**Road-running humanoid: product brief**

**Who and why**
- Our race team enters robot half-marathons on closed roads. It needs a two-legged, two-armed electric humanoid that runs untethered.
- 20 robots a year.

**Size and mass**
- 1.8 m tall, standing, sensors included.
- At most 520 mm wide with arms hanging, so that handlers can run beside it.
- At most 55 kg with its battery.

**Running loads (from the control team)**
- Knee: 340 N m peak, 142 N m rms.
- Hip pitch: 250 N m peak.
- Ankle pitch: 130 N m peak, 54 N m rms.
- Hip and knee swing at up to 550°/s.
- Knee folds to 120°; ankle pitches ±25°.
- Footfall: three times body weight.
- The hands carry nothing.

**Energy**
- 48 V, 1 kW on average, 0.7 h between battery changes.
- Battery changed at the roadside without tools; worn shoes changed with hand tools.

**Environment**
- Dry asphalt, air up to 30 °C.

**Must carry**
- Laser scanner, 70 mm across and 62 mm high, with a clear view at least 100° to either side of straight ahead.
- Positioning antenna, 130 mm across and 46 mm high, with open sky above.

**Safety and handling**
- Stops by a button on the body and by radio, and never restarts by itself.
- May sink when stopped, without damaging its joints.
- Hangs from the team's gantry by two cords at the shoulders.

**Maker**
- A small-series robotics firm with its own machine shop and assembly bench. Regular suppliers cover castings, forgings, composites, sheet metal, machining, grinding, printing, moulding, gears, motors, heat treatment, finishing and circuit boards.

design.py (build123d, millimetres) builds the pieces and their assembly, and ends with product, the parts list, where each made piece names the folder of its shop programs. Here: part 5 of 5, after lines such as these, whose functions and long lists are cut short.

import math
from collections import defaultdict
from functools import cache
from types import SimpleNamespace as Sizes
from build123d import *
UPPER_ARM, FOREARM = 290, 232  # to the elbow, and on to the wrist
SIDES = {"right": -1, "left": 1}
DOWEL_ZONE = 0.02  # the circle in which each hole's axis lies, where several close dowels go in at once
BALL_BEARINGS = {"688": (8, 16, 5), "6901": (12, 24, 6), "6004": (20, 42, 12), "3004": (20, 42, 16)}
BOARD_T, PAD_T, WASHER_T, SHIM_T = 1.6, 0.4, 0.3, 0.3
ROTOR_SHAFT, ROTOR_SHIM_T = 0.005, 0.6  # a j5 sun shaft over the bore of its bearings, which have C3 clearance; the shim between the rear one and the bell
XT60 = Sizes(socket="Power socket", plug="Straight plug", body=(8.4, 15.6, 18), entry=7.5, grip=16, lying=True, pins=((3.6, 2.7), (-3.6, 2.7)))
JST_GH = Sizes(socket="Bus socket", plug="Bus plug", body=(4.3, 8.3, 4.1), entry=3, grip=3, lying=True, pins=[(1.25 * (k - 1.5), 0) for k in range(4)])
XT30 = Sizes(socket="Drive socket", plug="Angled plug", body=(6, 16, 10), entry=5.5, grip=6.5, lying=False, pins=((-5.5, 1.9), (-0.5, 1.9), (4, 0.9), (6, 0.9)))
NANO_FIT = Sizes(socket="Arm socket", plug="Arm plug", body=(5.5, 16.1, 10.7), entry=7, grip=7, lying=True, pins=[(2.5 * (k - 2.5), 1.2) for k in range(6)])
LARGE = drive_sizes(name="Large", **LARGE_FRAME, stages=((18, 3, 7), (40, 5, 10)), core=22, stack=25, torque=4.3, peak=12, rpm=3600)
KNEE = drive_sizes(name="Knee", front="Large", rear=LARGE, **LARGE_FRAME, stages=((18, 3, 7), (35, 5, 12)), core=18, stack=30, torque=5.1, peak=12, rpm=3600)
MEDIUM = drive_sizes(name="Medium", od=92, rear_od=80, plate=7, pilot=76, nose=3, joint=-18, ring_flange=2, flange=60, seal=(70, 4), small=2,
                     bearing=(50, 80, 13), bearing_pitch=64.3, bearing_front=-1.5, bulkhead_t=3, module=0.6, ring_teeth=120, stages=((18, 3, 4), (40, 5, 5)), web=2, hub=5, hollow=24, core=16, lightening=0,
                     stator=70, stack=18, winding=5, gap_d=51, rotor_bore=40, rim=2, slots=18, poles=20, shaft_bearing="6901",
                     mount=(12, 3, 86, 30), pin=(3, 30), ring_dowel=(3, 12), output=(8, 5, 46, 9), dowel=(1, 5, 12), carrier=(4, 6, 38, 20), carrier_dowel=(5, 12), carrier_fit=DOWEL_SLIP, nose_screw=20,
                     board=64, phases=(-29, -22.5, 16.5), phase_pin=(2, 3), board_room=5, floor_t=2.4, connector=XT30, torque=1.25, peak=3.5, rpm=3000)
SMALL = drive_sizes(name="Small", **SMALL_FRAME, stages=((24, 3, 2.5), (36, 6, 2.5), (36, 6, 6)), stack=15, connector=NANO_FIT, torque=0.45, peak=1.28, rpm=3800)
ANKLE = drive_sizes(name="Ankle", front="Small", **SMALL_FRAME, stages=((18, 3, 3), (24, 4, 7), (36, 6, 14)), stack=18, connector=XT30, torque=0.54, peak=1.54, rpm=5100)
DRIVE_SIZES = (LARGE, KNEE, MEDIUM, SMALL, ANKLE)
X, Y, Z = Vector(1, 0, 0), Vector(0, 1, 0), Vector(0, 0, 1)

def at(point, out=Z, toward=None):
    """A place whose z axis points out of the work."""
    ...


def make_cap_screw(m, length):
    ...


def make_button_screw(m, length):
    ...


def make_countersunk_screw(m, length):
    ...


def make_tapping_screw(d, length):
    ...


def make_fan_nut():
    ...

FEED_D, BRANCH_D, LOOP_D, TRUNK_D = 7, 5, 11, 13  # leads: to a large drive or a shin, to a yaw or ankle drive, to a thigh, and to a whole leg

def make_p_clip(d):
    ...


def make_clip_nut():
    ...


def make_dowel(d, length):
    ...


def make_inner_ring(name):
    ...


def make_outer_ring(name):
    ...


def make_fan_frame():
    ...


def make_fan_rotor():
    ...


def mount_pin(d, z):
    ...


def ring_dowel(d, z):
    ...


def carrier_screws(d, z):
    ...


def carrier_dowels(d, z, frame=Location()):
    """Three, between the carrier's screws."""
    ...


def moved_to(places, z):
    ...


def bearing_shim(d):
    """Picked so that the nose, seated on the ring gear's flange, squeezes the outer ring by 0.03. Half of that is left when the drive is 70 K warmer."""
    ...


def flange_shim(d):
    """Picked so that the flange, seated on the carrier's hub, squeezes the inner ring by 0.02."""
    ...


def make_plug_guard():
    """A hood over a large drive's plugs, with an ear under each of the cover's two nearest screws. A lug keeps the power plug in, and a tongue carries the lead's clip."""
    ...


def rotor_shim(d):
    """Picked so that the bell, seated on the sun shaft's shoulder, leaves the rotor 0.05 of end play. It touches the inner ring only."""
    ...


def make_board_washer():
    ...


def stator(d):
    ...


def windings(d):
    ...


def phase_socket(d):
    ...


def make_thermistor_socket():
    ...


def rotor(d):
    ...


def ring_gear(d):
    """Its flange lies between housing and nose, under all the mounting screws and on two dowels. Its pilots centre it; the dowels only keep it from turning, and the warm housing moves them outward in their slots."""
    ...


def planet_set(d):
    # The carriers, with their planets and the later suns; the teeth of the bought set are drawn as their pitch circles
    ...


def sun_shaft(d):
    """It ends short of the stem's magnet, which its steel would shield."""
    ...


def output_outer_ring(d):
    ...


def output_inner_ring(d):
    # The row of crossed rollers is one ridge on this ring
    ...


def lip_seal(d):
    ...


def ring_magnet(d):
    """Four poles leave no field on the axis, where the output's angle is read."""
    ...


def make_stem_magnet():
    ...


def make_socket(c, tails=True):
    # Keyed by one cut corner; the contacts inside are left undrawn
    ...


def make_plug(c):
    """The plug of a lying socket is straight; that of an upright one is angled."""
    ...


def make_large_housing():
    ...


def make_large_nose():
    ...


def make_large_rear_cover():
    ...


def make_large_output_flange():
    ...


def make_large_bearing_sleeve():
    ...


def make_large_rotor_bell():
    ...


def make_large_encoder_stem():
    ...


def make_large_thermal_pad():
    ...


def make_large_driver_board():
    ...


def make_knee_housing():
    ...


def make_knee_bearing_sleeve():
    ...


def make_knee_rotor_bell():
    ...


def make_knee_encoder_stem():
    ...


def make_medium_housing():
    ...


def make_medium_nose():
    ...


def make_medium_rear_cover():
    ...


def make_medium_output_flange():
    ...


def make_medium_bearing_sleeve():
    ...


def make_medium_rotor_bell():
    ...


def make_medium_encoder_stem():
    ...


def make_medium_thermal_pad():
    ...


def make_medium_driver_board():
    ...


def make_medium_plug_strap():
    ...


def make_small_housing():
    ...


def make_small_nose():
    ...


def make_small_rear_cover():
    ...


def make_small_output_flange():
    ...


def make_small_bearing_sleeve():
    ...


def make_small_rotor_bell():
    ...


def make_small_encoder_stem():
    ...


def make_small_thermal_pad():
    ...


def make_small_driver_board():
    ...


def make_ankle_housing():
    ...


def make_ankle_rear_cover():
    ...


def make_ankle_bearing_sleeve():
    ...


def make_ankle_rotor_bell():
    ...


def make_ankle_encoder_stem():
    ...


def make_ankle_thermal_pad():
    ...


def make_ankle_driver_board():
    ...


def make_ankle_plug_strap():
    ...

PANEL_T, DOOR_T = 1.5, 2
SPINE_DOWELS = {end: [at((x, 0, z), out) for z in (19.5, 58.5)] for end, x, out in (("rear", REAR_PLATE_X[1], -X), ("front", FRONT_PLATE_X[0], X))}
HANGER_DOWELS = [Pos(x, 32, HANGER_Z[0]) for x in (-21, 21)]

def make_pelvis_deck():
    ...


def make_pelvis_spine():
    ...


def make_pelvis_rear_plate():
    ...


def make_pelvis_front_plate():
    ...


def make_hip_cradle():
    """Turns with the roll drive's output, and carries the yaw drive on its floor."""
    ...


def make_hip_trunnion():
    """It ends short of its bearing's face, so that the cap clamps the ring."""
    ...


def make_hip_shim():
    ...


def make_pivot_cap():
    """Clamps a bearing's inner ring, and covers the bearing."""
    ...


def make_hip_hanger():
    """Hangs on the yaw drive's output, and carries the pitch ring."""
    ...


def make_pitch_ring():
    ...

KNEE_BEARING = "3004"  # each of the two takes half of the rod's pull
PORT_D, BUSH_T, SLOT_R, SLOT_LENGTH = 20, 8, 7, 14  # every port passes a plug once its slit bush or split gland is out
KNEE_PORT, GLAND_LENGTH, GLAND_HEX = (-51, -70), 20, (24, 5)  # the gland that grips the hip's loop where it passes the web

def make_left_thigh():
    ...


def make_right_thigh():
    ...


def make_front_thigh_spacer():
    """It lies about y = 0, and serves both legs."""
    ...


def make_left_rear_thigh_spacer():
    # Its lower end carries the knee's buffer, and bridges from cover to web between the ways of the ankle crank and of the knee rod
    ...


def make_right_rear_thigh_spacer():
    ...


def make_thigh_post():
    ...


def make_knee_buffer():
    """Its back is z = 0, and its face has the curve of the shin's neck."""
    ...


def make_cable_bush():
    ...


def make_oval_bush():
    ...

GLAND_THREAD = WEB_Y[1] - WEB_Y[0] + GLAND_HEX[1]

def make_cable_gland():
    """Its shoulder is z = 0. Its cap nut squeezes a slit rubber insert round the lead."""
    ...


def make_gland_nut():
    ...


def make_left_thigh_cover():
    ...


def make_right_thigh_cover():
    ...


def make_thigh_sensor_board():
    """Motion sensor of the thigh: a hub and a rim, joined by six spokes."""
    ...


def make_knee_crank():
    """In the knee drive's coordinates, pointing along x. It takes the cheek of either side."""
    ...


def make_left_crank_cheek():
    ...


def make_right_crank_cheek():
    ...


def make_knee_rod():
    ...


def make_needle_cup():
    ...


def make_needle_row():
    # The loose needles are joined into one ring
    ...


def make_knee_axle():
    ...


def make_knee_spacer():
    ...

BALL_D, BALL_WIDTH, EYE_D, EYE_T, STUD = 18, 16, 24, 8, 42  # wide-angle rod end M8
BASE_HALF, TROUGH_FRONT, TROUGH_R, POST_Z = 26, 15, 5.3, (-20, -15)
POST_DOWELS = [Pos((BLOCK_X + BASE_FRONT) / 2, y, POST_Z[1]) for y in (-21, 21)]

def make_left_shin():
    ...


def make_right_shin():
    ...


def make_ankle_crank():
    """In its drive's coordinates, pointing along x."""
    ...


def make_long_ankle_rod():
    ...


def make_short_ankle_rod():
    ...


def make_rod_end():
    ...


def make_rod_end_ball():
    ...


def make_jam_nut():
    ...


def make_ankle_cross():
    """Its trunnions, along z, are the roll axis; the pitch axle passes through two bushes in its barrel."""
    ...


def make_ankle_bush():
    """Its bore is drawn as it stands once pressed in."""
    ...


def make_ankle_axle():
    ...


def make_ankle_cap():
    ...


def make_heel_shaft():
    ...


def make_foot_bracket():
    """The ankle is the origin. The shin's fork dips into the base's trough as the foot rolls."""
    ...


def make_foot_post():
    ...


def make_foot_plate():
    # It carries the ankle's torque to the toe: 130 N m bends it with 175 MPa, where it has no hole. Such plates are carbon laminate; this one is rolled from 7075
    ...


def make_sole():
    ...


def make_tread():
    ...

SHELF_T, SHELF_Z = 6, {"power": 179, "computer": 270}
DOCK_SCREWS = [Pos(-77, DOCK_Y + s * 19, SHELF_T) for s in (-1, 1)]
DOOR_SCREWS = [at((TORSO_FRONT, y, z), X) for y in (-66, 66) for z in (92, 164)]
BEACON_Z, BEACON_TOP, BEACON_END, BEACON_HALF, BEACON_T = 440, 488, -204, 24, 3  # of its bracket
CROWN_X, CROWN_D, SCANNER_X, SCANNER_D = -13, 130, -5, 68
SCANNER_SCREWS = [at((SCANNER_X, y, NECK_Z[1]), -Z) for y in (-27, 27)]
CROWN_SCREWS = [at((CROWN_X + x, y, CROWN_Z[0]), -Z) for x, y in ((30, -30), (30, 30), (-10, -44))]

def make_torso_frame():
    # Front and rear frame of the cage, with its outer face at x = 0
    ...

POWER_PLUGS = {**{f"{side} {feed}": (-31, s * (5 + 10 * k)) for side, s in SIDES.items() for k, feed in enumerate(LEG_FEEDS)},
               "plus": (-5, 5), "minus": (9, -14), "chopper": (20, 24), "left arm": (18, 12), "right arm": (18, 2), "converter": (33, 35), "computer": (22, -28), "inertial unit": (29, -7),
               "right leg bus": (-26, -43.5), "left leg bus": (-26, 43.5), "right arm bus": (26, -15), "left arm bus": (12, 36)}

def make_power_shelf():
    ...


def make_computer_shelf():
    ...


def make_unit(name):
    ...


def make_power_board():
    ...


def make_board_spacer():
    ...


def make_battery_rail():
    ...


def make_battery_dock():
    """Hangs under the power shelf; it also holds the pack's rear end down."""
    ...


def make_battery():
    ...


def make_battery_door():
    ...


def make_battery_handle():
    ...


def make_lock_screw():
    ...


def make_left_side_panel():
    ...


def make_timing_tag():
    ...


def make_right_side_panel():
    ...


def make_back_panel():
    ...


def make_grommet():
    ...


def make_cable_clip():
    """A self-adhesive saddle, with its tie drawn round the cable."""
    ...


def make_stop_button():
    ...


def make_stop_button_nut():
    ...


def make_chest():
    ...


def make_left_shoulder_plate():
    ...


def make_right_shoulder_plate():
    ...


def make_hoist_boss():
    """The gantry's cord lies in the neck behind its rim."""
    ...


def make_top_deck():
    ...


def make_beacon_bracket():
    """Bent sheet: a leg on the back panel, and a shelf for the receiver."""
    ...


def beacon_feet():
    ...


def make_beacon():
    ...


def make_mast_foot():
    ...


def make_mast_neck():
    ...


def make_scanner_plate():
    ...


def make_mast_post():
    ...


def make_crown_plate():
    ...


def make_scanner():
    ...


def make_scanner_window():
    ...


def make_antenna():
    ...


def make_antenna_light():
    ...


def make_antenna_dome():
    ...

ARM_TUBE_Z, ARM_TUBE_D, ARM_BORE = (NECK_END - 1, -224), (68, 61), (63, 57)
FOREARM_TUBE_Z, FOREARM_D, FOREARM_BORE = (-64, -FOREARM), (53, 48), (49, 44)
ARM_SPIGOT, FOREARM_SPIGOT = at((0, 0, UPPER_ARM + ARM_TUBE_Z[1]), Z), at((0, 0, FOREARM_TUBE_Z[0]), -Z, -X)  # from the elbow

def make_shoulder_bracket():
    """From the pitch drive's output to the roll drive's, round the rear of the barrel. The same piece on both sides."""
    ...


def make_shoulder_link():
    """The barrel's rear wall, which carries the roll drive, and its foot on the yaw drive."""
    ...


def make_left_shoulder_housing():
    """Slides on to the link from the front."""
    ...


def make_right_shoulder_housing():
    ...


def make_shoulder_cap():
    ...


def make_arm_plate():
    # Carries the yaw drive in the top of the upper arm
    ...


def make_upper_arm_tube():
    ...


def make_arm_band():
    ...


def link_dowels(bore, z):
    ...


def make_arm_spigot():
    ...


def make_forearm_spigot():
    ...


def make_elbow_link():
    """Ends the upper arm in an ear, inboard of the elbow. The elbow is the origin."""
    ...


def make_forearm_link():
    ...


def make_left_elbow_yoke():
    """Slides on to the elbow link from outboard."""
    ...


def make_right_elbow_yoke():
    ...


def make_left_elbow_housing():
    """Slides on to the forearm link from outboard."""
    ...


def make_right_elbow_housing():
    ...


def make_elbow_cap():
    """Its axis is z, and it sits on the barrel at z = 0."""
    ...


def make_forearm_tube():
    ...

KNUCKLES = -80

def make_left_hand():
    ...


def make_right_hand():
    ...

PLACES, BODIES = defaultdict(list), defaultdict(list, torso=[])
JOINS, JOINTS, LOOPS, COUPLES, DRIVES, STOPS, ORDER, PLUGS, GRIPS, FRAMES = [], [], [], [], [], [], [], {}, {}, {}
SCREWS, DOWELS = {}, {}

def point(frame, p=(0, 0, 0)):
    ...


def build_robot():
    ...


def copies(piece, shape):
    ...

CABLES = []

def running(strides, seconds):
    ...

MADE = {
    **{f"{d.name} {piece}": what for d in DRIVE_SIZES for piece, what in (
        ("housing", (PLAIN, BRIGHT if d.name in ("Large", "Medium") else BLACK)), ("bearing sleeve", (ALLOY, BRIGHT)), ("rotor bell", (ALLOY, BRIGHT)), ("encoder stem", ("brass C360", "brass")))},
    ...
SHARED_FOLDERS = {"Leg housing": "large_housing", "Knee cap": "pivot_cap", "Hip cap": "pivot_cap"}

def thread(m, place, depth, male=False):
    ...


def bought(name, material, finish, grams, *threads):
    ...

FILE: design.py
def bought_pieces():
    pieces = {piece: {"bought": size, "finish": "blackened steel"} for piece, size in SCREWS.items()}
    for piece, (d, length) in DOWELS.items():
        pieces[piece] = bought(f"hardened dowel pin {d} m6 x {length}, steel, ISO 8734", "hardened steel", "ground steel", round(0.00617 * d * d * length, 1))
    # A reducer's parts weigh what their steel does. The copper in a motor's slots counts with its stator.
    grams = {"Large": (649, 270, 367, 280, 562, 41), "Knee": (779, 270, 430, 297, 620, 45), "Medium": (181, 90, 112, 118, 276, 27), "Small": (83, 36, 52, 52, 80, 10), "Ankle": (103, 36, 60, 81, 131, 10)}
    front_grams = {"Large": (200, 150, 9, 3.1, 2.1, 0.7), "Medium": (155, 115, 5, 2, 2, 0.15), "Small": (29, 21, 1.5, 0.6, 0.5, 0.1)}
    for d in DRIVE_SIZES:
        motor = f"frameless torque motor {d.stator} x {d.stack}, bore {d.rotor_bore}, {d.torque} N m, {d.peak} peak, 48 V, {d.rpm} rpm, with thermistor and plug-in pins"
        gears = (f"planetary reducer set {d.bearing[1]} x {d.gear_front - d.gear_rear:.0f}, module {d.module}, {len(d.stages)} stages, {d.ratio:.3g} to 1, {math.ceil(d.peak * d.gain)} N m repeated peak, "
                 f"with a flanged ring gear, a carrier hub with threads, dowel holes in both ground to a position of {DOWEL_ZONE}, and a knurled hollow input shaft")
        bearing = "crossed roller bearing {} x {} x {}, one-piece rings, preloaded by its rollers".format(*d.bearing)
        for (size, piece, name, material, finish), g in zip((
                (d.name, "stator", motor, "laminated silicon steel", "steel"), (d.name, "windings", motor, "copper, potted", "copper"), (d.name, "rotor", motor, "steel ring with neodymium magnets", "nickel"),
                (d.name, "ring gear", gears, "hardened steel", "blackened steel"), (d.name, "planet set", gears, "hardened steel", "steel"), (d.name, "sun shaft", gears, "hardened steel", "steel"),
                (d.front, "output outer ring", bearing, "bearing steel", "ground steel"), (d.front, "output inner ring", bearing, "bearing steel", "ground steel"),
                (d.front, "lip seal", f"thin-section rotary shaft seal {d.flange} x {d.seal[0]} x {d.seal[1]}, nbr", "rubber NBR", "black rubber"),
                (d.front, "bearing shim", f"shim ring {d.ring_bore + 1:g} x {d.bearing[1]} x {SHIM_T}, from a set in steps of 0.01", "steel", "bright steel"),
                (d.front, "flange shim", f"shim ring {d.bearing[0]} x {d.flange} x {SHIM_T}, from a set in steps of 0.01", "steel", "bright steel"),
                (d.front, "phase socket", f"solder-on pin socket {d.phase_pin[0]} mm, {round(10 * d.phase_pin[0] ** 2)} A peak", "brass, gold-plated", "brass")), grams[d.name] + front_grams[d.front]):
            holes = [thread(d.carrier[1], p, d.hub_front - d.carrier_rear) for p in carrier_screws(d, d.hub_front)] if piece == "planet set" else []
            pieces[f"{size} {piece}"] = bought(name, material, finish, g, *holes)
    for ring, g in (("outer", 52), ("inner", 36)):
        pieces.update({f"Bearing {size} {ring} ring": {"bought": f"BEARING {size}"} for size in BALL_BEARINGS})
        pieces[f"Bearing {KNEE_BEARING} {ring} ring"] = bought("double-row angular ball bearing 3004-2RS, 20 x 42 x 16, 9.6 kN static", "bearing steel", "ground steel", g)
    rod_end, needles, fan = "wide-angle rod end M8, male, bore 8, 25 degrees, 10 kN", "full-complement drawn cup needle bearing HN1612, 16 x 22 x 12, 20 kN static", "brushless fan 50 x 10, 12 V 1.2 W, 18 m3/h"
    scanner, antenna, stop = "laser scanner 68 x 62, 12 V 7 W", "positioning antenna 130 with ring light and downward camera, 12 V 4 W", "mushroom stop switch for a 22 mm hole, twist to release, 2 NC contacts, 48 V 2 A"
    pieces.update({
        "Large ring magnet": bought("four-pole encoder ring magnet 18 x 13 x 2.5", "neodymium", "nickel", 2.3),
        "Small ring magnet": bought("four-pole encoder ring magnet 14 x 9 x 2.5", "neodymium", "nickel", 1.7),
        **{f"{d.name} rotor shim": bought(f"shim ring {d.shaft} x {d.shaft + 2} x {ROTOR_SHIM_T}, from a set in steps of 0.02", "steel", "bright steel", g) for d, g in ((LARGE, 0.18), (SMALL, 0.13))},
        "Stem magnet": bought("diametric disc magnet 3 x 2", "neodymium", "nickel", 0.1),
        "Thermistor socket": bought("two-way solder-on pin socket, pitch 2", "nylon and brass", "black plastic", 0.1),
        "Power socket": bought("XT60PW right-angle board socket, 500 V, 60 A peak", "nylon and brass", "yellow plastic", 4.5),
        "Straight plug": bought("XT60 cable plug with hood, 500 V, 60 A peak", "nylon and brass", "#b02a20 plastic", 4.5),
        "Bus socket": bought("JST GH side-entry board socket, 4 ways, latching", "nylon and brass", "white plastic", 0.2),
        "Bus plug": bought("JST GH cable plug, 4 ways, latching", "nylon and brass", "white plastic", 0.1),
        "Drive socket": bought("XT30 (2+2) upright board socket, 500 V, 30 A peak, with CAN pins", "nylon and brass", "black plastic", 2),
        "Shoulder socket": bought("XT30 (2+2) cable socket, 500 V, 30 A peak, with CAN pins", "nylon and brass", "black plastic", 2),
        "Angled plug": bought("XT30 (2+2) cable plug, angled, 500 V, 30 A peak", "nylon and brass", "black plastic", 2.5),
        "Arm socket": bought("Nano-Fit right-angle board socket, 6 ways, 250 V, 6.5 A a pin", "nylon and brass", "black plastic", 1),
        "Arm plug": bought("Nano-Fit cable plug, 6 ways, latching, 250 V, 6.5 A a pin", "nylon and brass", "black plastic", 0.8),
        "Board washer": {"bought": "ISO7089 M2"},
        "Hip shim": bought("shim ring DIN 988, 20 x 26 x 0.5", "steel", "bright steel", 0.8),
        "Knee buffer": bought("self-adhesive buffer 26 x 14 x 6, domed, 90 Shore A", "polyurethane rubber", "black rubber", 2.5),
        "Needle bearing cup": bought(needles, "case-hardened sheet steel", "bright steel", 7),
        "Needle bearing rollers": bought(needles, "bearing steel", "bright steel", 6.5),
        "Ankle bush": bought("flanged composite bush 12 x 14 x 9, flange 20", "steel with bronze and PTFE lining", "steel", 4),
        "Rod end": bought(rod_end, "steel", "blackened steel", 22, thread(8, Pos(0, 0, -17), STUD - 17, True)),
        "Rod end ball": bought(rod_end, "bearing steel", "chrome", 14),
        "Jam nut": {"bought": "ISO4035 M8", "finish": "blackened steel"},
        "Fan frame": bought(fan, "pbt, glass-filled", "black plastic", 14),
        "Fan rotor": bought(fan, "pbt, glass-filled", "dark grey plastic", 9.6),
        "Battery": bought("high-rate lithium battery pack 48 V 15 Ah, 150 A, 300 A peak, with on-button, gauge, protection board, fuse and thermistor", "lithium cells in an aluminium case", "dark grey paint", 4000,
                          *(thread(3, p * Pos(0, 0, -DOOR_T), 8) for p in DOOR_SCREWS)),
        "Battery dock": bought("blind-mate battery connector, two floating 8 mm contacts, 500 V, 150 A, 300 A peak", "nylon and brass", "black plastic", 50,
                               *(thread(3, p, 8) for p in moved_to(DOCK_SCREWS, SHELF_Z["power"]))),
        "Control fuse": bought("covered blade fuse holder with a 5 A 58 V fuse", "nylon and brass", "black plastic", 14),
        "Lock screw": bought("knurled thumb screw M5 x 25, with collar and nylon locking patch, head 20 x 11.5", "steel", "blackened steel", 17, thread(5, Location(), 25, True)),
        "Contactor": bought("sealed DC contactor 150 A, 400 A peak, 48 V coil with economiser and precharge resistor", "nylon and copper", "black plastic", 195),
        "Brake chopper": bought("brake chopper, on at 56 V, with a 1 ohm resistor for 3 kW peak and 2 kJ a stop", "aluminium", "aluminium", 160),
        "Converter": bought("DC-DC converter 48 V to 12 V, 120 W", "aluminium", "aluminium", 95),
        "Inertial unit": bought("inertial measuring unit, 12 V 0.5 W", "aluminium", "red paint", 22),
        "Computer": bought("embedded computer with four CAN buses, 12 V 45 W, with heat sink", "aluminium", "dark grey paint", 650),
        "Stop receiver": bought("radio emergency stop receiver, 48 V 1 W, with stop button input, latching relay, reset input and status output", "ABS", "yellow plastic", 45),
        "Stop button": bought(stop, "nylon", "red plastic", 45, thread(22, Location(), 12, True)),
        "Stop button nut": bought(stop, "nylon", "black plastic", 3, thread(22, Pos(0, 0, -PANEL_T), 6)),
        "Timing tag": bought("self-adhesive race timing tag 88 x 20 x 4", "ABS", "light grey plastic", 6),
        "Fan nut": {"bought": "ISO10511 M3"},
        "Cable bush": bought("slit rubber cable bush 12 x 20 x 8", "rubber", "black rubber", 1.8),
        "Oval bush": bought("slit rubber cable bush, oval, 14 x 28 x 8", "rubber", "black rubber", 1.2),
        "Grommet": bought("rubber grommet for a 14 mm hole, bore 10, panel 1.5", "rubber", "black rubber", 1),
        "Cable clip": bought("self-adhesive cable tie mount 9 x 9, with tie", "nylon", "black plastic", 0.4),
        "Trunk clip": bought(f"P-clip for a {TRUNK_D} mm cable, band 9, hole 4.5", "stainless steel", "blackened steel", 4),
        **{f"Lead clip {d}": bought(f"P-clip for a {d} mm cable, band 9, hole 4.5", "stainless steel", "bright steel", g) for d, g in ((FEED_D, 2.7), (BRANCH_D, 2.3))},
        "Clip nut": {"bought": "ISO4032 M4"},
        "Cable gland": bought(f"split cable gland M20 x 1.5, long thread, for an {LOOP_D} mm cable with its plugs on", "nylon", "black plastic", 9, thread(PORT_D, Location(), GLAND_THREAD, True)),
        "Gland nut": bought("gland lock nut M20 x 1.5, 24 across flats", "nylon", "black plastic", 1, thread(PORT_D, Pos(0, 0, GLAND_HEX[1]), GLAND_HEX[1])),
        "Board spacer": bought("aluminium spacer 3.2 x 6 x 6", "aluminium", "aluminium", 0.3),
        "Beacon receiver": bought("radio beacon receiver, 12 V 2 W", "ABS", "black plastic", 90, *(thread(4, p * Pos(0, 0, -BEACON_T), 8) for p in beacon_feet())),
        "Scanner": bought(scanner, "aluminium", "aluminium", 230, *(thread(4, at((0, p.position.Y, 0), -Z), 6) for p in SCANNER_SCREWS)),
        "Scanner window": bought(scanner, "PC", "black plastic", 35),
        "Antenna": bought(antenna, "ASA", "black plastic", 330, *(thread(4, at((p.position.X - CROWN_X, p.position.Y, 0), -Z), 8) for p in CROWN_SCREWS)),
        "Antenna light": bought(antenna, "PC", "#cfe6c0 plastic", 20),
        "Antenna dome": bought(antenna, "PC", "#14283c plastic", 30),
    })
    return pieces


def dowelled(places, z=-1):
    """z: a level inside the holes, from their places."""
    return {"features": [{"at": point(place, (0, 0, z)), "position": DOWEL_ZONE} for place in places]}


def tolerances():
    pieces = {"Pelvis spine": dowelled(SPINE_DOWELS["rear"] + SPINE_DOWELS["front"]), **{f"Pelvis {end} plate": dowelled(places, 1) for end, places in SPINE_DOWELS.items()},
              "Pitch ring": dowelled(HANGER_DOWELS), "Hip hanger": dowelled(HANGER_DOWELS, 1), "Foot bracket": dowelled(moved_to(POST_DOWELS, POST_Z[0])), "Foot post": dowelled(POST_DOWELS)}
    for link, spigot, place, bore in (("Elbow link", "Arm spigot", ARM_SPIGOT, ARM_BORE[1]), ("Forearm link", "Forearm spigot", FOREARM_SPIGOT, FOREARM_BORE[0])):
        pieces.update({link: dowelled([place * p for p in link_dowels(bore, 0)]), spigot: dowelled(link_dowels(bore, 0), 1)})
    for d in DRIVE_SIZES:
        rim = [mount_pin(d, 0), ring_dowel(d, 0)]
        pieces.update({f"{d.name} housing": dowelled(rim, d.face - 1), f"{d.front} nose": dowelled(rim), f"{d.front} output flange": dowelled(carrier_dowels(d, d.hub_front), 1)})
    return {**pieces, "Leg housing": pieces["Large housing"]}


if __name__ == "__main__":
    build_robot()
    assembly = Compound(children=[
        *copies("Pelvis rear plate", make_pelvis_rear_plate()),  # Pelvis rear plate
        *copies("Bearing 6901 outer ring", make_outer_ring("6901")),  # Bearing 6901 outer ring
        *copies("Bearing 6901 inner ring", make_inner_ring("6901")),  # Bearing 6901 inner ring
        *copies("Stem magnet", make_stem_magnet()),  # Stem magnet
        *copies("Power socket", make_socket(XT60)),  # Power socket
        *copies("Straight plug", make_plug(XT60)),  # Straight plug
        *copies("Bus socket", make_socket(JST_GH)),  # Bus socket
        *copies("Bus plug", make_plug(JST_GH)),  # Bus plug
        *copies("Drive socket", make_socket(XT30)),  # Drive socket
        *copies("Angled plug", make_plug(XT30)),  # Angled plug
        *copies("Arm socket", make_socket(NANO_FIT)),  # Arm socket
        *copies("Arm plug", make_plug(NANO_FIT)),  # Arm plug
        *copies("Thermistor socket", make_thermistor_socket()),  # Thermistor socket
        *copies("Board washer", make_board_washer()),  # Board washer
        *copies("Plug guard", make_plug_guard()),  # Plug guard
        *copies("Medium plug strap", make_medium_plug_strap()),  # Medium plug strap
        *copies("Ankle plug strap", make_ankle_plug_strap()),  # Ankle plug strap
        *copies("Hip cradle", make_hip_cradle()),  # Hip cradle
        *copies("Hip trunnion", make_hip_trunnion()),  # Hip trunnion
        *copies("Hip shim", make_hip_shim()),  # Hip shim
        *copies("Pelvis spine", make_pelvis_spine()),  # Pelvis spine
        *copies("Pelvis front plate", make_pelvis_front_plate()),  # Pelvis front plate
        *copies("Bearing 6004 outer ring", make_outer_ring("6004")),  # Bearing 6004 outer ring
        *copies("Bearing 6004 inner ring", make_inner_ring("6004")),  # Bearing 6004 inner ring
        *copies("Hip cap", make_pivot_cap()),  # Hip cap
        *copies("Pelvis deck", make_pelvis_deck()),  # Pelvis deck
        *copies("Battery rail", make_battery_rail()),  # Battery rail
        *copies("Torso frame", make_torso_frame()),  # Torso frame
        *copies("Hip hanger", make_hip_hanger()),  # Hip hanger
        *copies("Pitch ring", make_pitch_ring()),  # Pitch ring
        *copies("Leg housing", make_large_housing()),  # Leg housing
        *copies("Right thigh", make_right_thigh()),  # Right thigh
        *copies("Knee crank", make_knee_crank()),  # Knee crank
        *copies("Bearing 3004 outer ring", make_outer_ring("3004")),  # Bearing 3004 outer ring
        *copies("Bearing 3004 inner ring", make_inner_ring("3004")),  # Bearing 3004 inner ring
        *copies("Cable bush", make_cable_bush()),  # Cable bush
        *copies("Oval bush", make_oval_bush()),  # Oval bush
        *copies("Cable clip", make_cable_clip()),  # Cable clip
        *copies("Right shin", make_right_shin()),  # Right shin
        *copies("Bearing 688 outer ring", make_outer_ring("688")),  # Bearing 688 outer ring
        *copies("Bearing 688 inner ring", make_inner_ring("688")),  # Bearing 688 inner ring
        *copies("Ankle crank", make_ankle_crank()),  # Ankle crank
        *copies("Foot bracket", make_foot_bracket()),  # Foot bracket
        *copies("Heel shaft", make_heel_shaft()),  # Heel shaft
        *copies("Ankle bush", make_ankle_bush()),  # Ankle bush
        *copies("Ankle cross", make_ankle_cross()),  # Ankle cross
        *copies("Foot post", make_foot_post()),  # Foot post
        *copies("Foot plate", make_foot_plate()),  # Foot plate
        *copies("Sole", make_sole()),  # Sole
        *copies("Tread", make_tread()),  # Tread
        *copies("Ankle axle", make_ankle_axle()),  # Ankle axle
        *copies("Ankle cap", make_ankle_cap()),  # Ankle cap
        *copies("Rod end", make_rod_end()),  # Rod end
        *copies("Rod end ball", make_rod_end_ball()),  # Rod end ball
        *copies("Jam nut", make_jam_nut()),  # Jam nut
        *copies("Short ankle rod", make_short_ankle_rod()),  # Short ankle rod
        *copies("Long ankle rod", make_long_ankle_rod()),  # Long ankle rod
        *copies("Knee rod", make_knee_rod()),  # Knee rod
        *copies("Needle bearing cup", make_needle_cup()),  # Needle bearing cup
        *copies("Needle bearing rollers", make_needle_row()),  # Needle bearing rollers
        *copies("Knee axle", make_knee_axle()),  # Knee axle
        *copies("Knee spacer", make_knee_spacer()),  # Knee spacer
        *copies("Right crank cheek", make_right_crank_cheek()),  # Right crank cheek
        *copies("Left crank cheek", make_left_crank_cheek()),  # Left crank cheek
        *copies("Right rear thigh spacer", make_right_rear_thigh_spacer()),  # Right rear thigh spacer
        *copies("Left rear thigh spacer", make_left_rear_thigh_spacer()),  # Left rear thigh spacer
        *copies("Front thigh spacer", make_front_thigh_spacer()),  # Front thigh spacer
        *copies("Thigh post", make_thigh_post()),  # Thigh post
        *copies("Knee buffer", make_knee_buffer()),  # Knee buffer
        *copies("Right thigh cover", make_right_thigh_cover()),  # Right thigh cover
        *copies("Fan frame", make_fan_frame()),  # Fan frame
        *copies("Fan rotor", make_fan_rotor()),  # Fan rotor
        *copies("Knee cap", make_pivot_cap()),  # Knee cap
        *copies("Thigh sensor board", make_thigh_sensor_board()),  # Thigh sensor board
        *copies("Left thigh", make_left_thigh()),  # Left thigh
        *copies("Left shin", make_left_shin()),  # Left shin
        *copies("Left thigh cover", make_left_thigh_cover()),  # Left thigh cover
        *copies("Power shelf", make_power_shelf()),  # Power shelf
        *copies("Contactor", make_unit("Contactor")),  # Contactor
        *copies("Converter", make_unit("Converter")),  # Converter
        *copies("Inertial unit", make_unit("Inertial unit")),  # Inertial unit
        *copies("Control fuse", make_unit("Control fuse")),  # Control fuse
        *copies("Battery dock", make_battery_dock()),  # Battery dock
        *copies("Board spacer", make_board_spacer()),  # Board spacer
        *copies("Power board", make_power_board()),  # Power board
        *copies("Computer shelf", make_computer_shelf()),  # Computer shelf
        *copies("Computer", make_unit("Computer")),  # Computer
        *copies("Stop receiver", make_unit("Stop receiver")),  # Stop receiver
        *copies("Brake chopper", make_unit("Brake chopper")),  # Brake chopper
        *copies("Right shoulder plate", make_right_shoulder_plate()),  # Right shoulder plate
        *copies("Shoulder socket", make_socket(XT30, tails=False)),  # Shoulder socket
        *copies("Left shoulder plate", make_left_shoulder_plate()),  # Left shoulder plate
        *copies("Scanner plate", make_scanner_plate()),  # Scanner plate
        *copies("Mast neck", make_mast_neck()),  # Mast neck
        *copies("Scanner", make_scanner()),  # Scanner
        *copies("Scanner window", make_scanner_window()),  # Scanner window
        *copies("Mast post", make_mast_post()),  # Mast post
        *copies("Crown plate", make_crown_plate()),  # Crown plate
        *copies("Antenna", make_antenna()),  # Antenna
        *copies("Antenna light", make_antenna_light()),  # Antenna light
        *copies("Antenna dome", make_antenna_dome()),  # Antenna dome
        *copies("Mast foot", make_mast_foot()),  # Mast foot
        *copies("Top deck", make_top_deck()),  # Top deck
        *copies("Grommet", make_grommet()),  # Grommet
        *copies("Back panel", make_back_panel()),  # Back panel
        *copies("Fan nut", make_fan_nut()),  # Fan nut
        *copies("Stop button", make_stop_button()),  # Stop button
        *copies("Stop button nut", make_stop_button_nut()),  # Stop button nut
        *copies("Trunk clip", make_p_clip(TRUNK_D)),  # Trunk clip
        *copies("Lead clip 7", make_p_clip(FEED_D)),  # Lead clip 7
        *copies("Lead clip 5", make_p_clip(BRANCH_D)),  # Lead clip 5
        *copies("Clip nut", make_clip_nut()),  # Clip nut
        *copies("Cable gland", make_cable_gland()),  # Cable gland
        *copies("Gland nut", make_gland_nut()),  # Gland nut
        *copies("Beacon bracket", make_beacon_bracket()),  # Beacon bracket
        *copies("Beacon receiver", make_beacon()),  # Beacon receiver
        *copies("Chest", make_chest()),  # Chest
        *copies("Right side panel", make_right_side_panel()),  # Right side panel
        *copies("Timing tag", make_timing_tag()),  # Timing tag
        *copies("Hoist boss", make_hoist_boss()),  # Hoist boss
        *copies("Left side panel", make_left_side_panel()),  # Left side panel
        *copies("Shoulder bracket", make_shoulder_bracket()),  # Shoulder bracket
        *copies("Arm plate", make_arm_plate()),  # Arm plate
        *copies("Upper arm tube", make_upper_arm_tube()),  # Upper arm tube
        *copies("Arm band", make_arm_band()),  # Arm band
        *copies("Shoulder link", make_shoulder_link()),  # Shoulder link
        *copies("Elbow link", make_elbow_link()),  # Elbow link
        *copies("Arm spigot", make_arm_spigot()),  # Arm spigot
        *copies("Forearm link", make_forearm_link()),  # Forearm link
        *copies("Forearm spigot", make_forearm_spigot()),  # Forearm spigot
        *copies("Right shoulder housing", make_right_shoulder_housing()),  # Right shoulder housing
        *copies("Shoulder cap", make_shoulder_cap()),  # Shoulder cap
        *copies("Right elbow yoke", make_right_elbow_yoke()),  # Right elbow yoke
        *copies("Right elbow housing", make_right_elbow_housing()),  # Right elbow housing
        *copies("Elbow cap", make_elbow_cap()),  # Elbow cap
        *copies("Forearm tube", make_forearm_tube()),  # Forearm tube
        *copies("Right hand", make_right_hand()),  # Right hand
        *copies("Left shoulder housing", make_left_shoulder_housing()),  # Left shoulder housing
        *copies("Left elbow yoke", make_left_elbow_yoke()),  # Left elbow yoke
        *copies("Left elbow housing", make_left_elbow_housing()),  # Left elbow housing
        *copies("Left hand", make_left_hand()),  # Left hand
        *copies("Battery door", make_battery_door()),  # Battery door
        *copies("Battery handle", make_battery_handle()),  # Battery handle
        *copies("Battery", make_battery()),  # Battery
        *copies("Lock screw", make_lock_screw()),  # Lock screw
        *copies("Large housing", make_large_housing()),  # Large housing
        *copies("Large bearing sleeve", make_large_bearing_sleeve()),  # Large bearing sleeve
        *copies("Large ring gear", ring_gear(LARGE)),  # Large ring gear
        *copies("Large planet set", planet_set(LARGE)),  # Large planet set
        *copies("Large sun shaft", sun_shaft(LARGE)),  # Large sun shaft
        *copies("Large stator", stator(LARGE)),  # Large stator
        *copies("Large windings", windings(LARGE)),  # Large windings
        *copies("Large rotor bell", make_large_rotor_bell()),  # Large rotor bell
        *copies("Large rotor", rotor(LARGE)),  # Large rotor
        *copies("Large rotor shim", rotor_shim(LARGE)),  # Large rotor shim
        *copies("Large ring magnet", ring_magnet(LARGE)),  # Large ring magnet
        *copies("Large output outer ring", output_outer_ring(LARGE)),  # Large output outer ring
        *copies("Large output inner ring", output_inner_ring(LARGE)),  # Large output inner ring
        *copies("Large nose", make_large_nose()),  # Large nose
        *copies("Large lip seal", lip_seal(LARGE)),  # Large lip seal
        *copies("Large output flange", make_large_output_flange()),  # Large output flange
        *copies("Large encoder stem", make_large_encoder_stem()),  # Large encoder stem
        *copies("Large rear cover", make_large_rear_cover()),  # Large rear cover
        *copies("Large thermal pad", make_large_thermal_pad()),  # Large thermal pad
        *copies("Large driver board", make_large_driver_board()),  # Large driver board
        *copies("Large phase socket", phase_socket(LARGE)),  # Large phase socket
        *copies("Large bearing shim", bearing_shim(LARGE)),  # Large bearing shim
        *copies("Large flange shim", flange_shim(LARGE)),  # Large flange shim
        *copies("Knee housing", make_knee_housing()),  # Knee housing
        *copies("Knee bearing sleeve", make_knee_bearing_sleeve()),  # Knee bearing sleeve
        *copies("Knee ring gear", ring_gear(KNEE)),  # Knee ring gear
        *copies("Knee planet set", planet_set(KNEE)),  # Knee planet set
        *copies("Knee sun shaft", sun_shaft(KNEE)),  # Knee sun shaft
        *copies("Knee stator", stator(KNEE)),  # Knee stator
        *copies("Knee windings", windings(KNEE)),  # Knee windings
        *copies("Knee rotor bell", make_knee_rotor_bell()),  # Knee rotor bell
        *copies("Knee rotor", rotor(KNEE)),  # Knee rotor
        *copies("Knee encoder stem", make_knee_encoder_stem()),  # Knee encoder stem
        *copies("Medium housing", make_medium_housing()),  # Medium housing
        *copies("Medium bearing sleeve", make_medium_bearing_sleeve()),  # Medium bearing sleeve
        *copies("Medium ring gear", ring_gear(MEDIUM)),  # Medium ring gear
        *copies("Medium planet set", planet_set(MEDIUM)),  # Medium planet set
        *copies("Medium sun shaft", sun_shaft(MEDIUM)),  # Medium sun shaft
        *copies("Medium stator", stator(MEDIUM)),  # Medium stator
        *copies("Medium windings", windings(MEDIUM)),  # Medium windings
        *copies("Medium rotor bell", make_medium_rotor_bell()),  # Medium rotor bell
        *copies("Medium rotor", rotor(MEDIUM)),  # Medium rotor
        *copies("Medium output outer ring", output_outer_ring(MEDIUM)),  # Medium output outer ring
        *copies("Medium output inner ring", output_inner_ring(MEDIUM)),  # Medium output inner ring
        *copies("Medium nose", make_medium_nose()),  # Medium nose
        *copies("Medium lip seal", lip_seal(MEDIUM)),  # Medium lip seal
        *copies("Medium output flange", make_medium_output_flange()),  # Medium output flange
        *copies("Medium encoder stem", make_medium_encoder_stem()),  # Medium encoder stem
        *copies("Medium rear cover", make_medium_rear_cover()),  # Medium rear cover
        *copies("Medium thermal pad", make_medium_thermal_pad()),  # Medium thermal pad
        *copies("Medium driver board", make_medium_driver_board()),  # Medium driver board
        *copies("Medium phase socket", phase_socket(MEDIUM)),  # Medium phase socket
        *copies("Medium bearing shim", bearing_shim(MEDIUM)),  # Medium bearing shim
        *copies("Medium flange shim", flange_shim(MEDIUM)),  # Medium flange shim
        *copies("Small housing", make_small_housing()),  # Small housing
        *copies("Small bearing sleeve", make_small_bearing_sleeve()),  # Small bearing sleeve
        *copies("Small ring gear", ring_gear(SMALL)),  # Small ring gear
        *copies("Small planet set", planet_set(SMALL)),  # Small planet set
        *copies("Small sun shaft", sun_shaft(SMALL)),  # Small sun shaft
        *copies("Small stator", stator(SMALL)),  # Small stator
        *copies("Small windings", windings(SMALL)),  # Small windings
        *copies("Small rotor bell", make_small_rotor_bell()),  # Small rotor bell
        *copies("Small rotor", rotor(SMALL)),  # Small rotor
        *copies("Small rotor shim", rotor_shim(SMALL)),  # Small rotor shim
        *copies("Small ring magnet", ring_magnet(SMALL)),  # Small ring magnet
        *copies("Small output outer ring", output_outer_ring(SMALL)),  # Small output outer ring
        *copies("Small output inner ring", output_inner_ring(SMALL)),  # Small output inner ring
        *copies("Small nose", make_small_nose()),  # Small nose
        *copies("Small lip seal", lip_seal(SMALL)),  # Small lip seal
        *copies("Small output flange", make_small_output_flange()),  # Small output flange
        *copies("Small encoder stem", make_small_encoder_stem()),  # Small encoder stem
        *copies("Small rear cover", make_small_rear_cover()),  # Small rear cover
        *copies("Small thermal pad", make_small_thermal_pad()),  # Small thermal pad
        *copies("Small driver board", make_small_driver_board()),  # Small driver board
        *copies("Small phase socket", phase_socket(SMALL)),  # Small phase socket
        *copies("Small bearing shim", bearing_shim(SMALL)),  # Small bearing shim
        *copies("Small flange shim", flange_shim(SMALL)),  # Small flange shim
        *copies("Ankle housing", make_ankle_housing()),  # Ankle housing
        *copies("Ankle bearing sleeve", make_ankle_bearing_sleeve()),  # Ankle bearing sleeve
        *copies("Ankle ring gear", ring_gear(ANKLE)),  # Ankle ring gear
        *copies("Ankle planet set", planet_set(ANKLE)),  # Ankle planet set
        *copies("Ankle sun shaft", sun_shaft(ANKLE)),  # Ankle sun shaft
        *copies("Ankle stator", stator(ANKLE)),  # Ankle stator
        *copies("Ankle windings", windings(ANKLE)),  # Ankle windings
        *copies("Ankle rotor", rotor(ANKLE)),  # Ankle rotor
        *copies("Ankle rotor bell", make_ankle_rotor_bell()),  # Ankle rotor bell
        *copies("Ankle encoder stem", make_ankle_encoder_stem()),  # Ankle encoder stem
        *copies("Ankle rear cover", make_ankle_rear_cover()),  # Ankle rear cover
        *copies("Ankle thermal pad", make_ankle_thermal_pad()),  # Ankle thermal pad
        *copies("Ankle driver board", make_ankle_driver_board()),  # Ankle driver board
        *copies("Button screw M3x6", make_button_screw(3, 6)),  # Button screw M3x6
        *copies("Button screw M3x8", make_button_screw(3, 8)),  # Button screw M3x8
        *copies("Button screw M3x16", make_button_screw(3, 16)),  # Button screw M3x16
        *copies("Button screw M4x8", make_button_screw(4, 8)),  # Button screw M4x8
        *copies("Button screw M4x10", make_button_screw(4, 10)),  # Button screw M4x10
        *copies("Button screw M4x12", make_button_screw(4, 12)),  # Button screw M4x12

        *copies("Button screw M5x20", make_button_screw(5, 20)),  # Button screw M5x20
        *copies("Button screw M6x12", make_button_screw(6, 12)),  # Button screw M6x12
        *copies("Button screw M8x25", make_button_screw(8, 25)),  # Button screw M8x25
        *copies("Cap screw M2x4", make_cap_screw(2, 4)),  # Cap screw M2x4
        *copies("Cap screw M2x5", make_cap_screw(2, 5)),  # Cap screw M2x5
        *copies("Cap screw M2x16", make_cap_screw(2, 16)),  # Cap screw M2x16
        *copies("Cap screw M2x20", make_cap_screw(2, 20)),  # Cap screw M2x20
        *copies("Cap screw M2x25", make_cap_screw(2, 25)),  # Cap screw M2x25
        *copies("Cap screw M2.5x16", make_cap_screw(2.5, 16)),  # Cap screw M2.5x16
        *copies("Cap screw M3x8", make_cap_screw(3, 8)),  # Cap screw M3x8
        *copies("Cap screw M3x10", make_cap_screw(3, 10)),  # Cap screw M3x10
        *copies("Cap screw M3x12", make_cap_screw(3, 12)),  # Cap screw M3x12
        *copies("Cap screw M3x16", make_cap_screw(3, 16)),  # Cap screw M3x16
        *copies("Cap screw M3x25", make_cap_screw(3, 25)),  # Cap screw M3x25
        *copies("Cap screw M3x30", make_cap_screw(3, 30)),  # Cap screw M3x30
        *copies("Cap screw M4x12", make_cap_screw(4, 12)),  # Cap screw M4x12
        *copies("Cap screw M4x16", make_cap_screw(4, 16)),  # Cap screw M4x16
        *copies("Cap screw M4x30", make_cap_screw(4, 30)),  # Cap screw M4x30
        *copies("Cap screw M4x60", make_cap_screw(4, 60)),  # Cap screw M4x60
        *copies("Cap screw M5x12", make_cap_screw(5, 12)),  # Cap screw M5x12
        *copies("Cap screw M5x16", make_cap_screw(5, 16)),  # Cap screw M5x16
        *copies("Cap screw M6x16", make_cap_screw(6, 16)),  # Cap screw M6x16
        *copies("Cap screw M6x20", make_cap_screw(6, 20)),  # Cap screw M6x20
        *copies("Cap screw M6x30", make_cap_screw(6, 30)),  # Cap screw M6x30
        *copies("Countersunk screw M2.5x5", make_countersunk_screw(2.5, 5)),  # Countersunk screw M2.5x5
        *copies("Countersunk screw M2.5x6", make_countersunk_screw(2.5, 6)),  # Countersunk screw M2.5x6
        *copies("Countersunk screw M3x8", make_countersunk_screw(3, 8)),  # Countersunk screw M3x8
        *copies("Countersunk screw M3x10", make_countersunk_screw(3, 10)),  # Countersunk screw M3x10
        *copies("Countersunk screw M4x12", make_countersunk_screw(4, 12)),  # Countersunk screw M4x12
        *copies("Dowel 3x8", make_dowel(3, 8)),  # Dowel 3x8
        *copies("Dowel 3x12", make_dowel(3, 12)),  # Dowel 3x12
        *copies("Dowel 3x24", make_dowel(3, 24)),  # Dowel 3x24
        *copies("Dowel 3x30", make_dowel(3, 30)),  # Dowel 3x30
        *copies("Dowel 4x10", make_dowel(4, 10)),  # Dowel 4x10
        *copies("Dowel 5x12", make_dowel(5, 12)),  # Dowel 5x12
        *copies("Dowel 5x16", make_dowel(5, 16)),  # Dowel 5x16
        *copies("Dowel 5x28", make_dowel(5, 28)),  # Dowel 5x28
        *copies("Dowel 6x12", make_dowel(6, 12)),  # Dowel 6x12
        *copies("Dowel 16x24", make_dowel(16, 24)),  # Dowel 16x24
        *copies("Dowel 16x40", make_dowel(16, 40)),  # Dowel 16x40
        *copies("Tapping screw 2.2x9.5", make_tapping_screw(2.2, 9.5)),  # Tapping screw 2.2x9.5
        *copies("Tapping screw 2.9x9.5", make_tapping_screw(2.9, 9.5)),  # Tapping screw 2.9x9.5
        *copies("Tapping screw 2.9x13", make_tapping_screw(2.9, 13)),  # Tapping screw 2.9x13
    ])

    product = {
        "name": "Running humanoid",
        "yearly": 20,
        "pieces": {**{piece: {"folder": SHARED_FOLDERS.get(piece, piece.lower().replace(" ", "_")), "material": material, "finish": finish} for piece, (material, finish) in MADE.items()}, **bought_pieces()},
        "tolerances": tolerances(),
        "bodies": BODIES,
        "joins": JOINS,
        "joints": JOINTS,
        "stops": STOPS,
        "loops": LOOPS,
        "couples": COUPLES,
        # Both ankle drives work on both ankle axes: at 130 N m of pitch, 14 N m are left for roll. Each axis names one of them, with the torque of the pair
        "drives": DRIVES,
        "order": ORDER,
        "balances": True,
        # 48 V, 150 A, 300 A peak: battery (on-button, protection board, fuse) -> dock -> contactor -> power board, on 25 mm2 leads.
        #   The computer holds the sum to 300 A; a leg in stance, with all six drives at their limits, takes 235 A for a tenth of a second, and the robot 21 A on average.
        #   The power board fuses every pair for its section, and no pair is stepped down behind its fuse:
        #   60 A and 6 mm2 for each large drive and for the chopper; 30 A and 2.5 mm2 for a leg's yaw and ankle drives; 15 A and 1 mm2 for each arm.
        #   Braking current goes back into the pack. With the pack full or the contactor open, the chopper on the drives' side burns it above 56 V.
        # 48 V, 3 A, ahead of the contactor, through the 5 A control fuse: converter, and the stop circuit.
        # 12 V, 10 A from the converter, through the power board: computer; and behind a 0.5 A fuse the inertial unit and, by the legs' trunks, the thigh sensors.
        #   The computer's own ports feed and read scanner, antenna, beacon and the torso's fan.
        # Drives: each motor and its thermistor plug on to the driver board under the rear cover, which carries both encoders, and takes 48 V and CAN by keyed plugs.
        #   The drivers' limits, in amps from the rail and in a phase: large 60 and 110, medium 15 and 26, ankle 20 and 21, small 8 and 13. They have no brakes.
        #   60 A gives a hip drive its peak torque up to 360 degrees a second, and 250 N m up to 550; and the knee, on the same driver, its peak up to 330, and 340 N m up to 400.
        # A limb's cable holds its pairs, its bus and the 12 V feed in one sleeve, and is drawn as one line
        #   The computer has one CAN bus for each limb; it reaches the limb's trunk through the power board. Each harness is made on the bench, with all its plugs on.
        # Stop: the button or the radio drops the receiver's relay, which opens the contactor and tells the computer.
        #   The drives then only damp, on what they generate, until the knees lie on their buffers. The relay stays open until the computer, with all commands at zero, resets it.
        "cables": CABLES,
        "tools": [{"on": f"{side.capitalize()} hand-1", "at": point(FRAMES[side].forearm, (0, 0, KNUCKLES - FOREARM)), "payload_kg": 0} for side in SIDES],  # the fists carry nothing
        "show": running(3, 6),
        "spec": {"grams": 55000, "volts": 48, "watts": 1000, "run_hours": 0.7,
                 "loads": [{"joint": f"{side} {axis}", "newton_metres": torque} for side in SIDES for axis, torque in (("knee", 340), ("hip pitch", 250), ("ankle pitch", 130))]},
    }
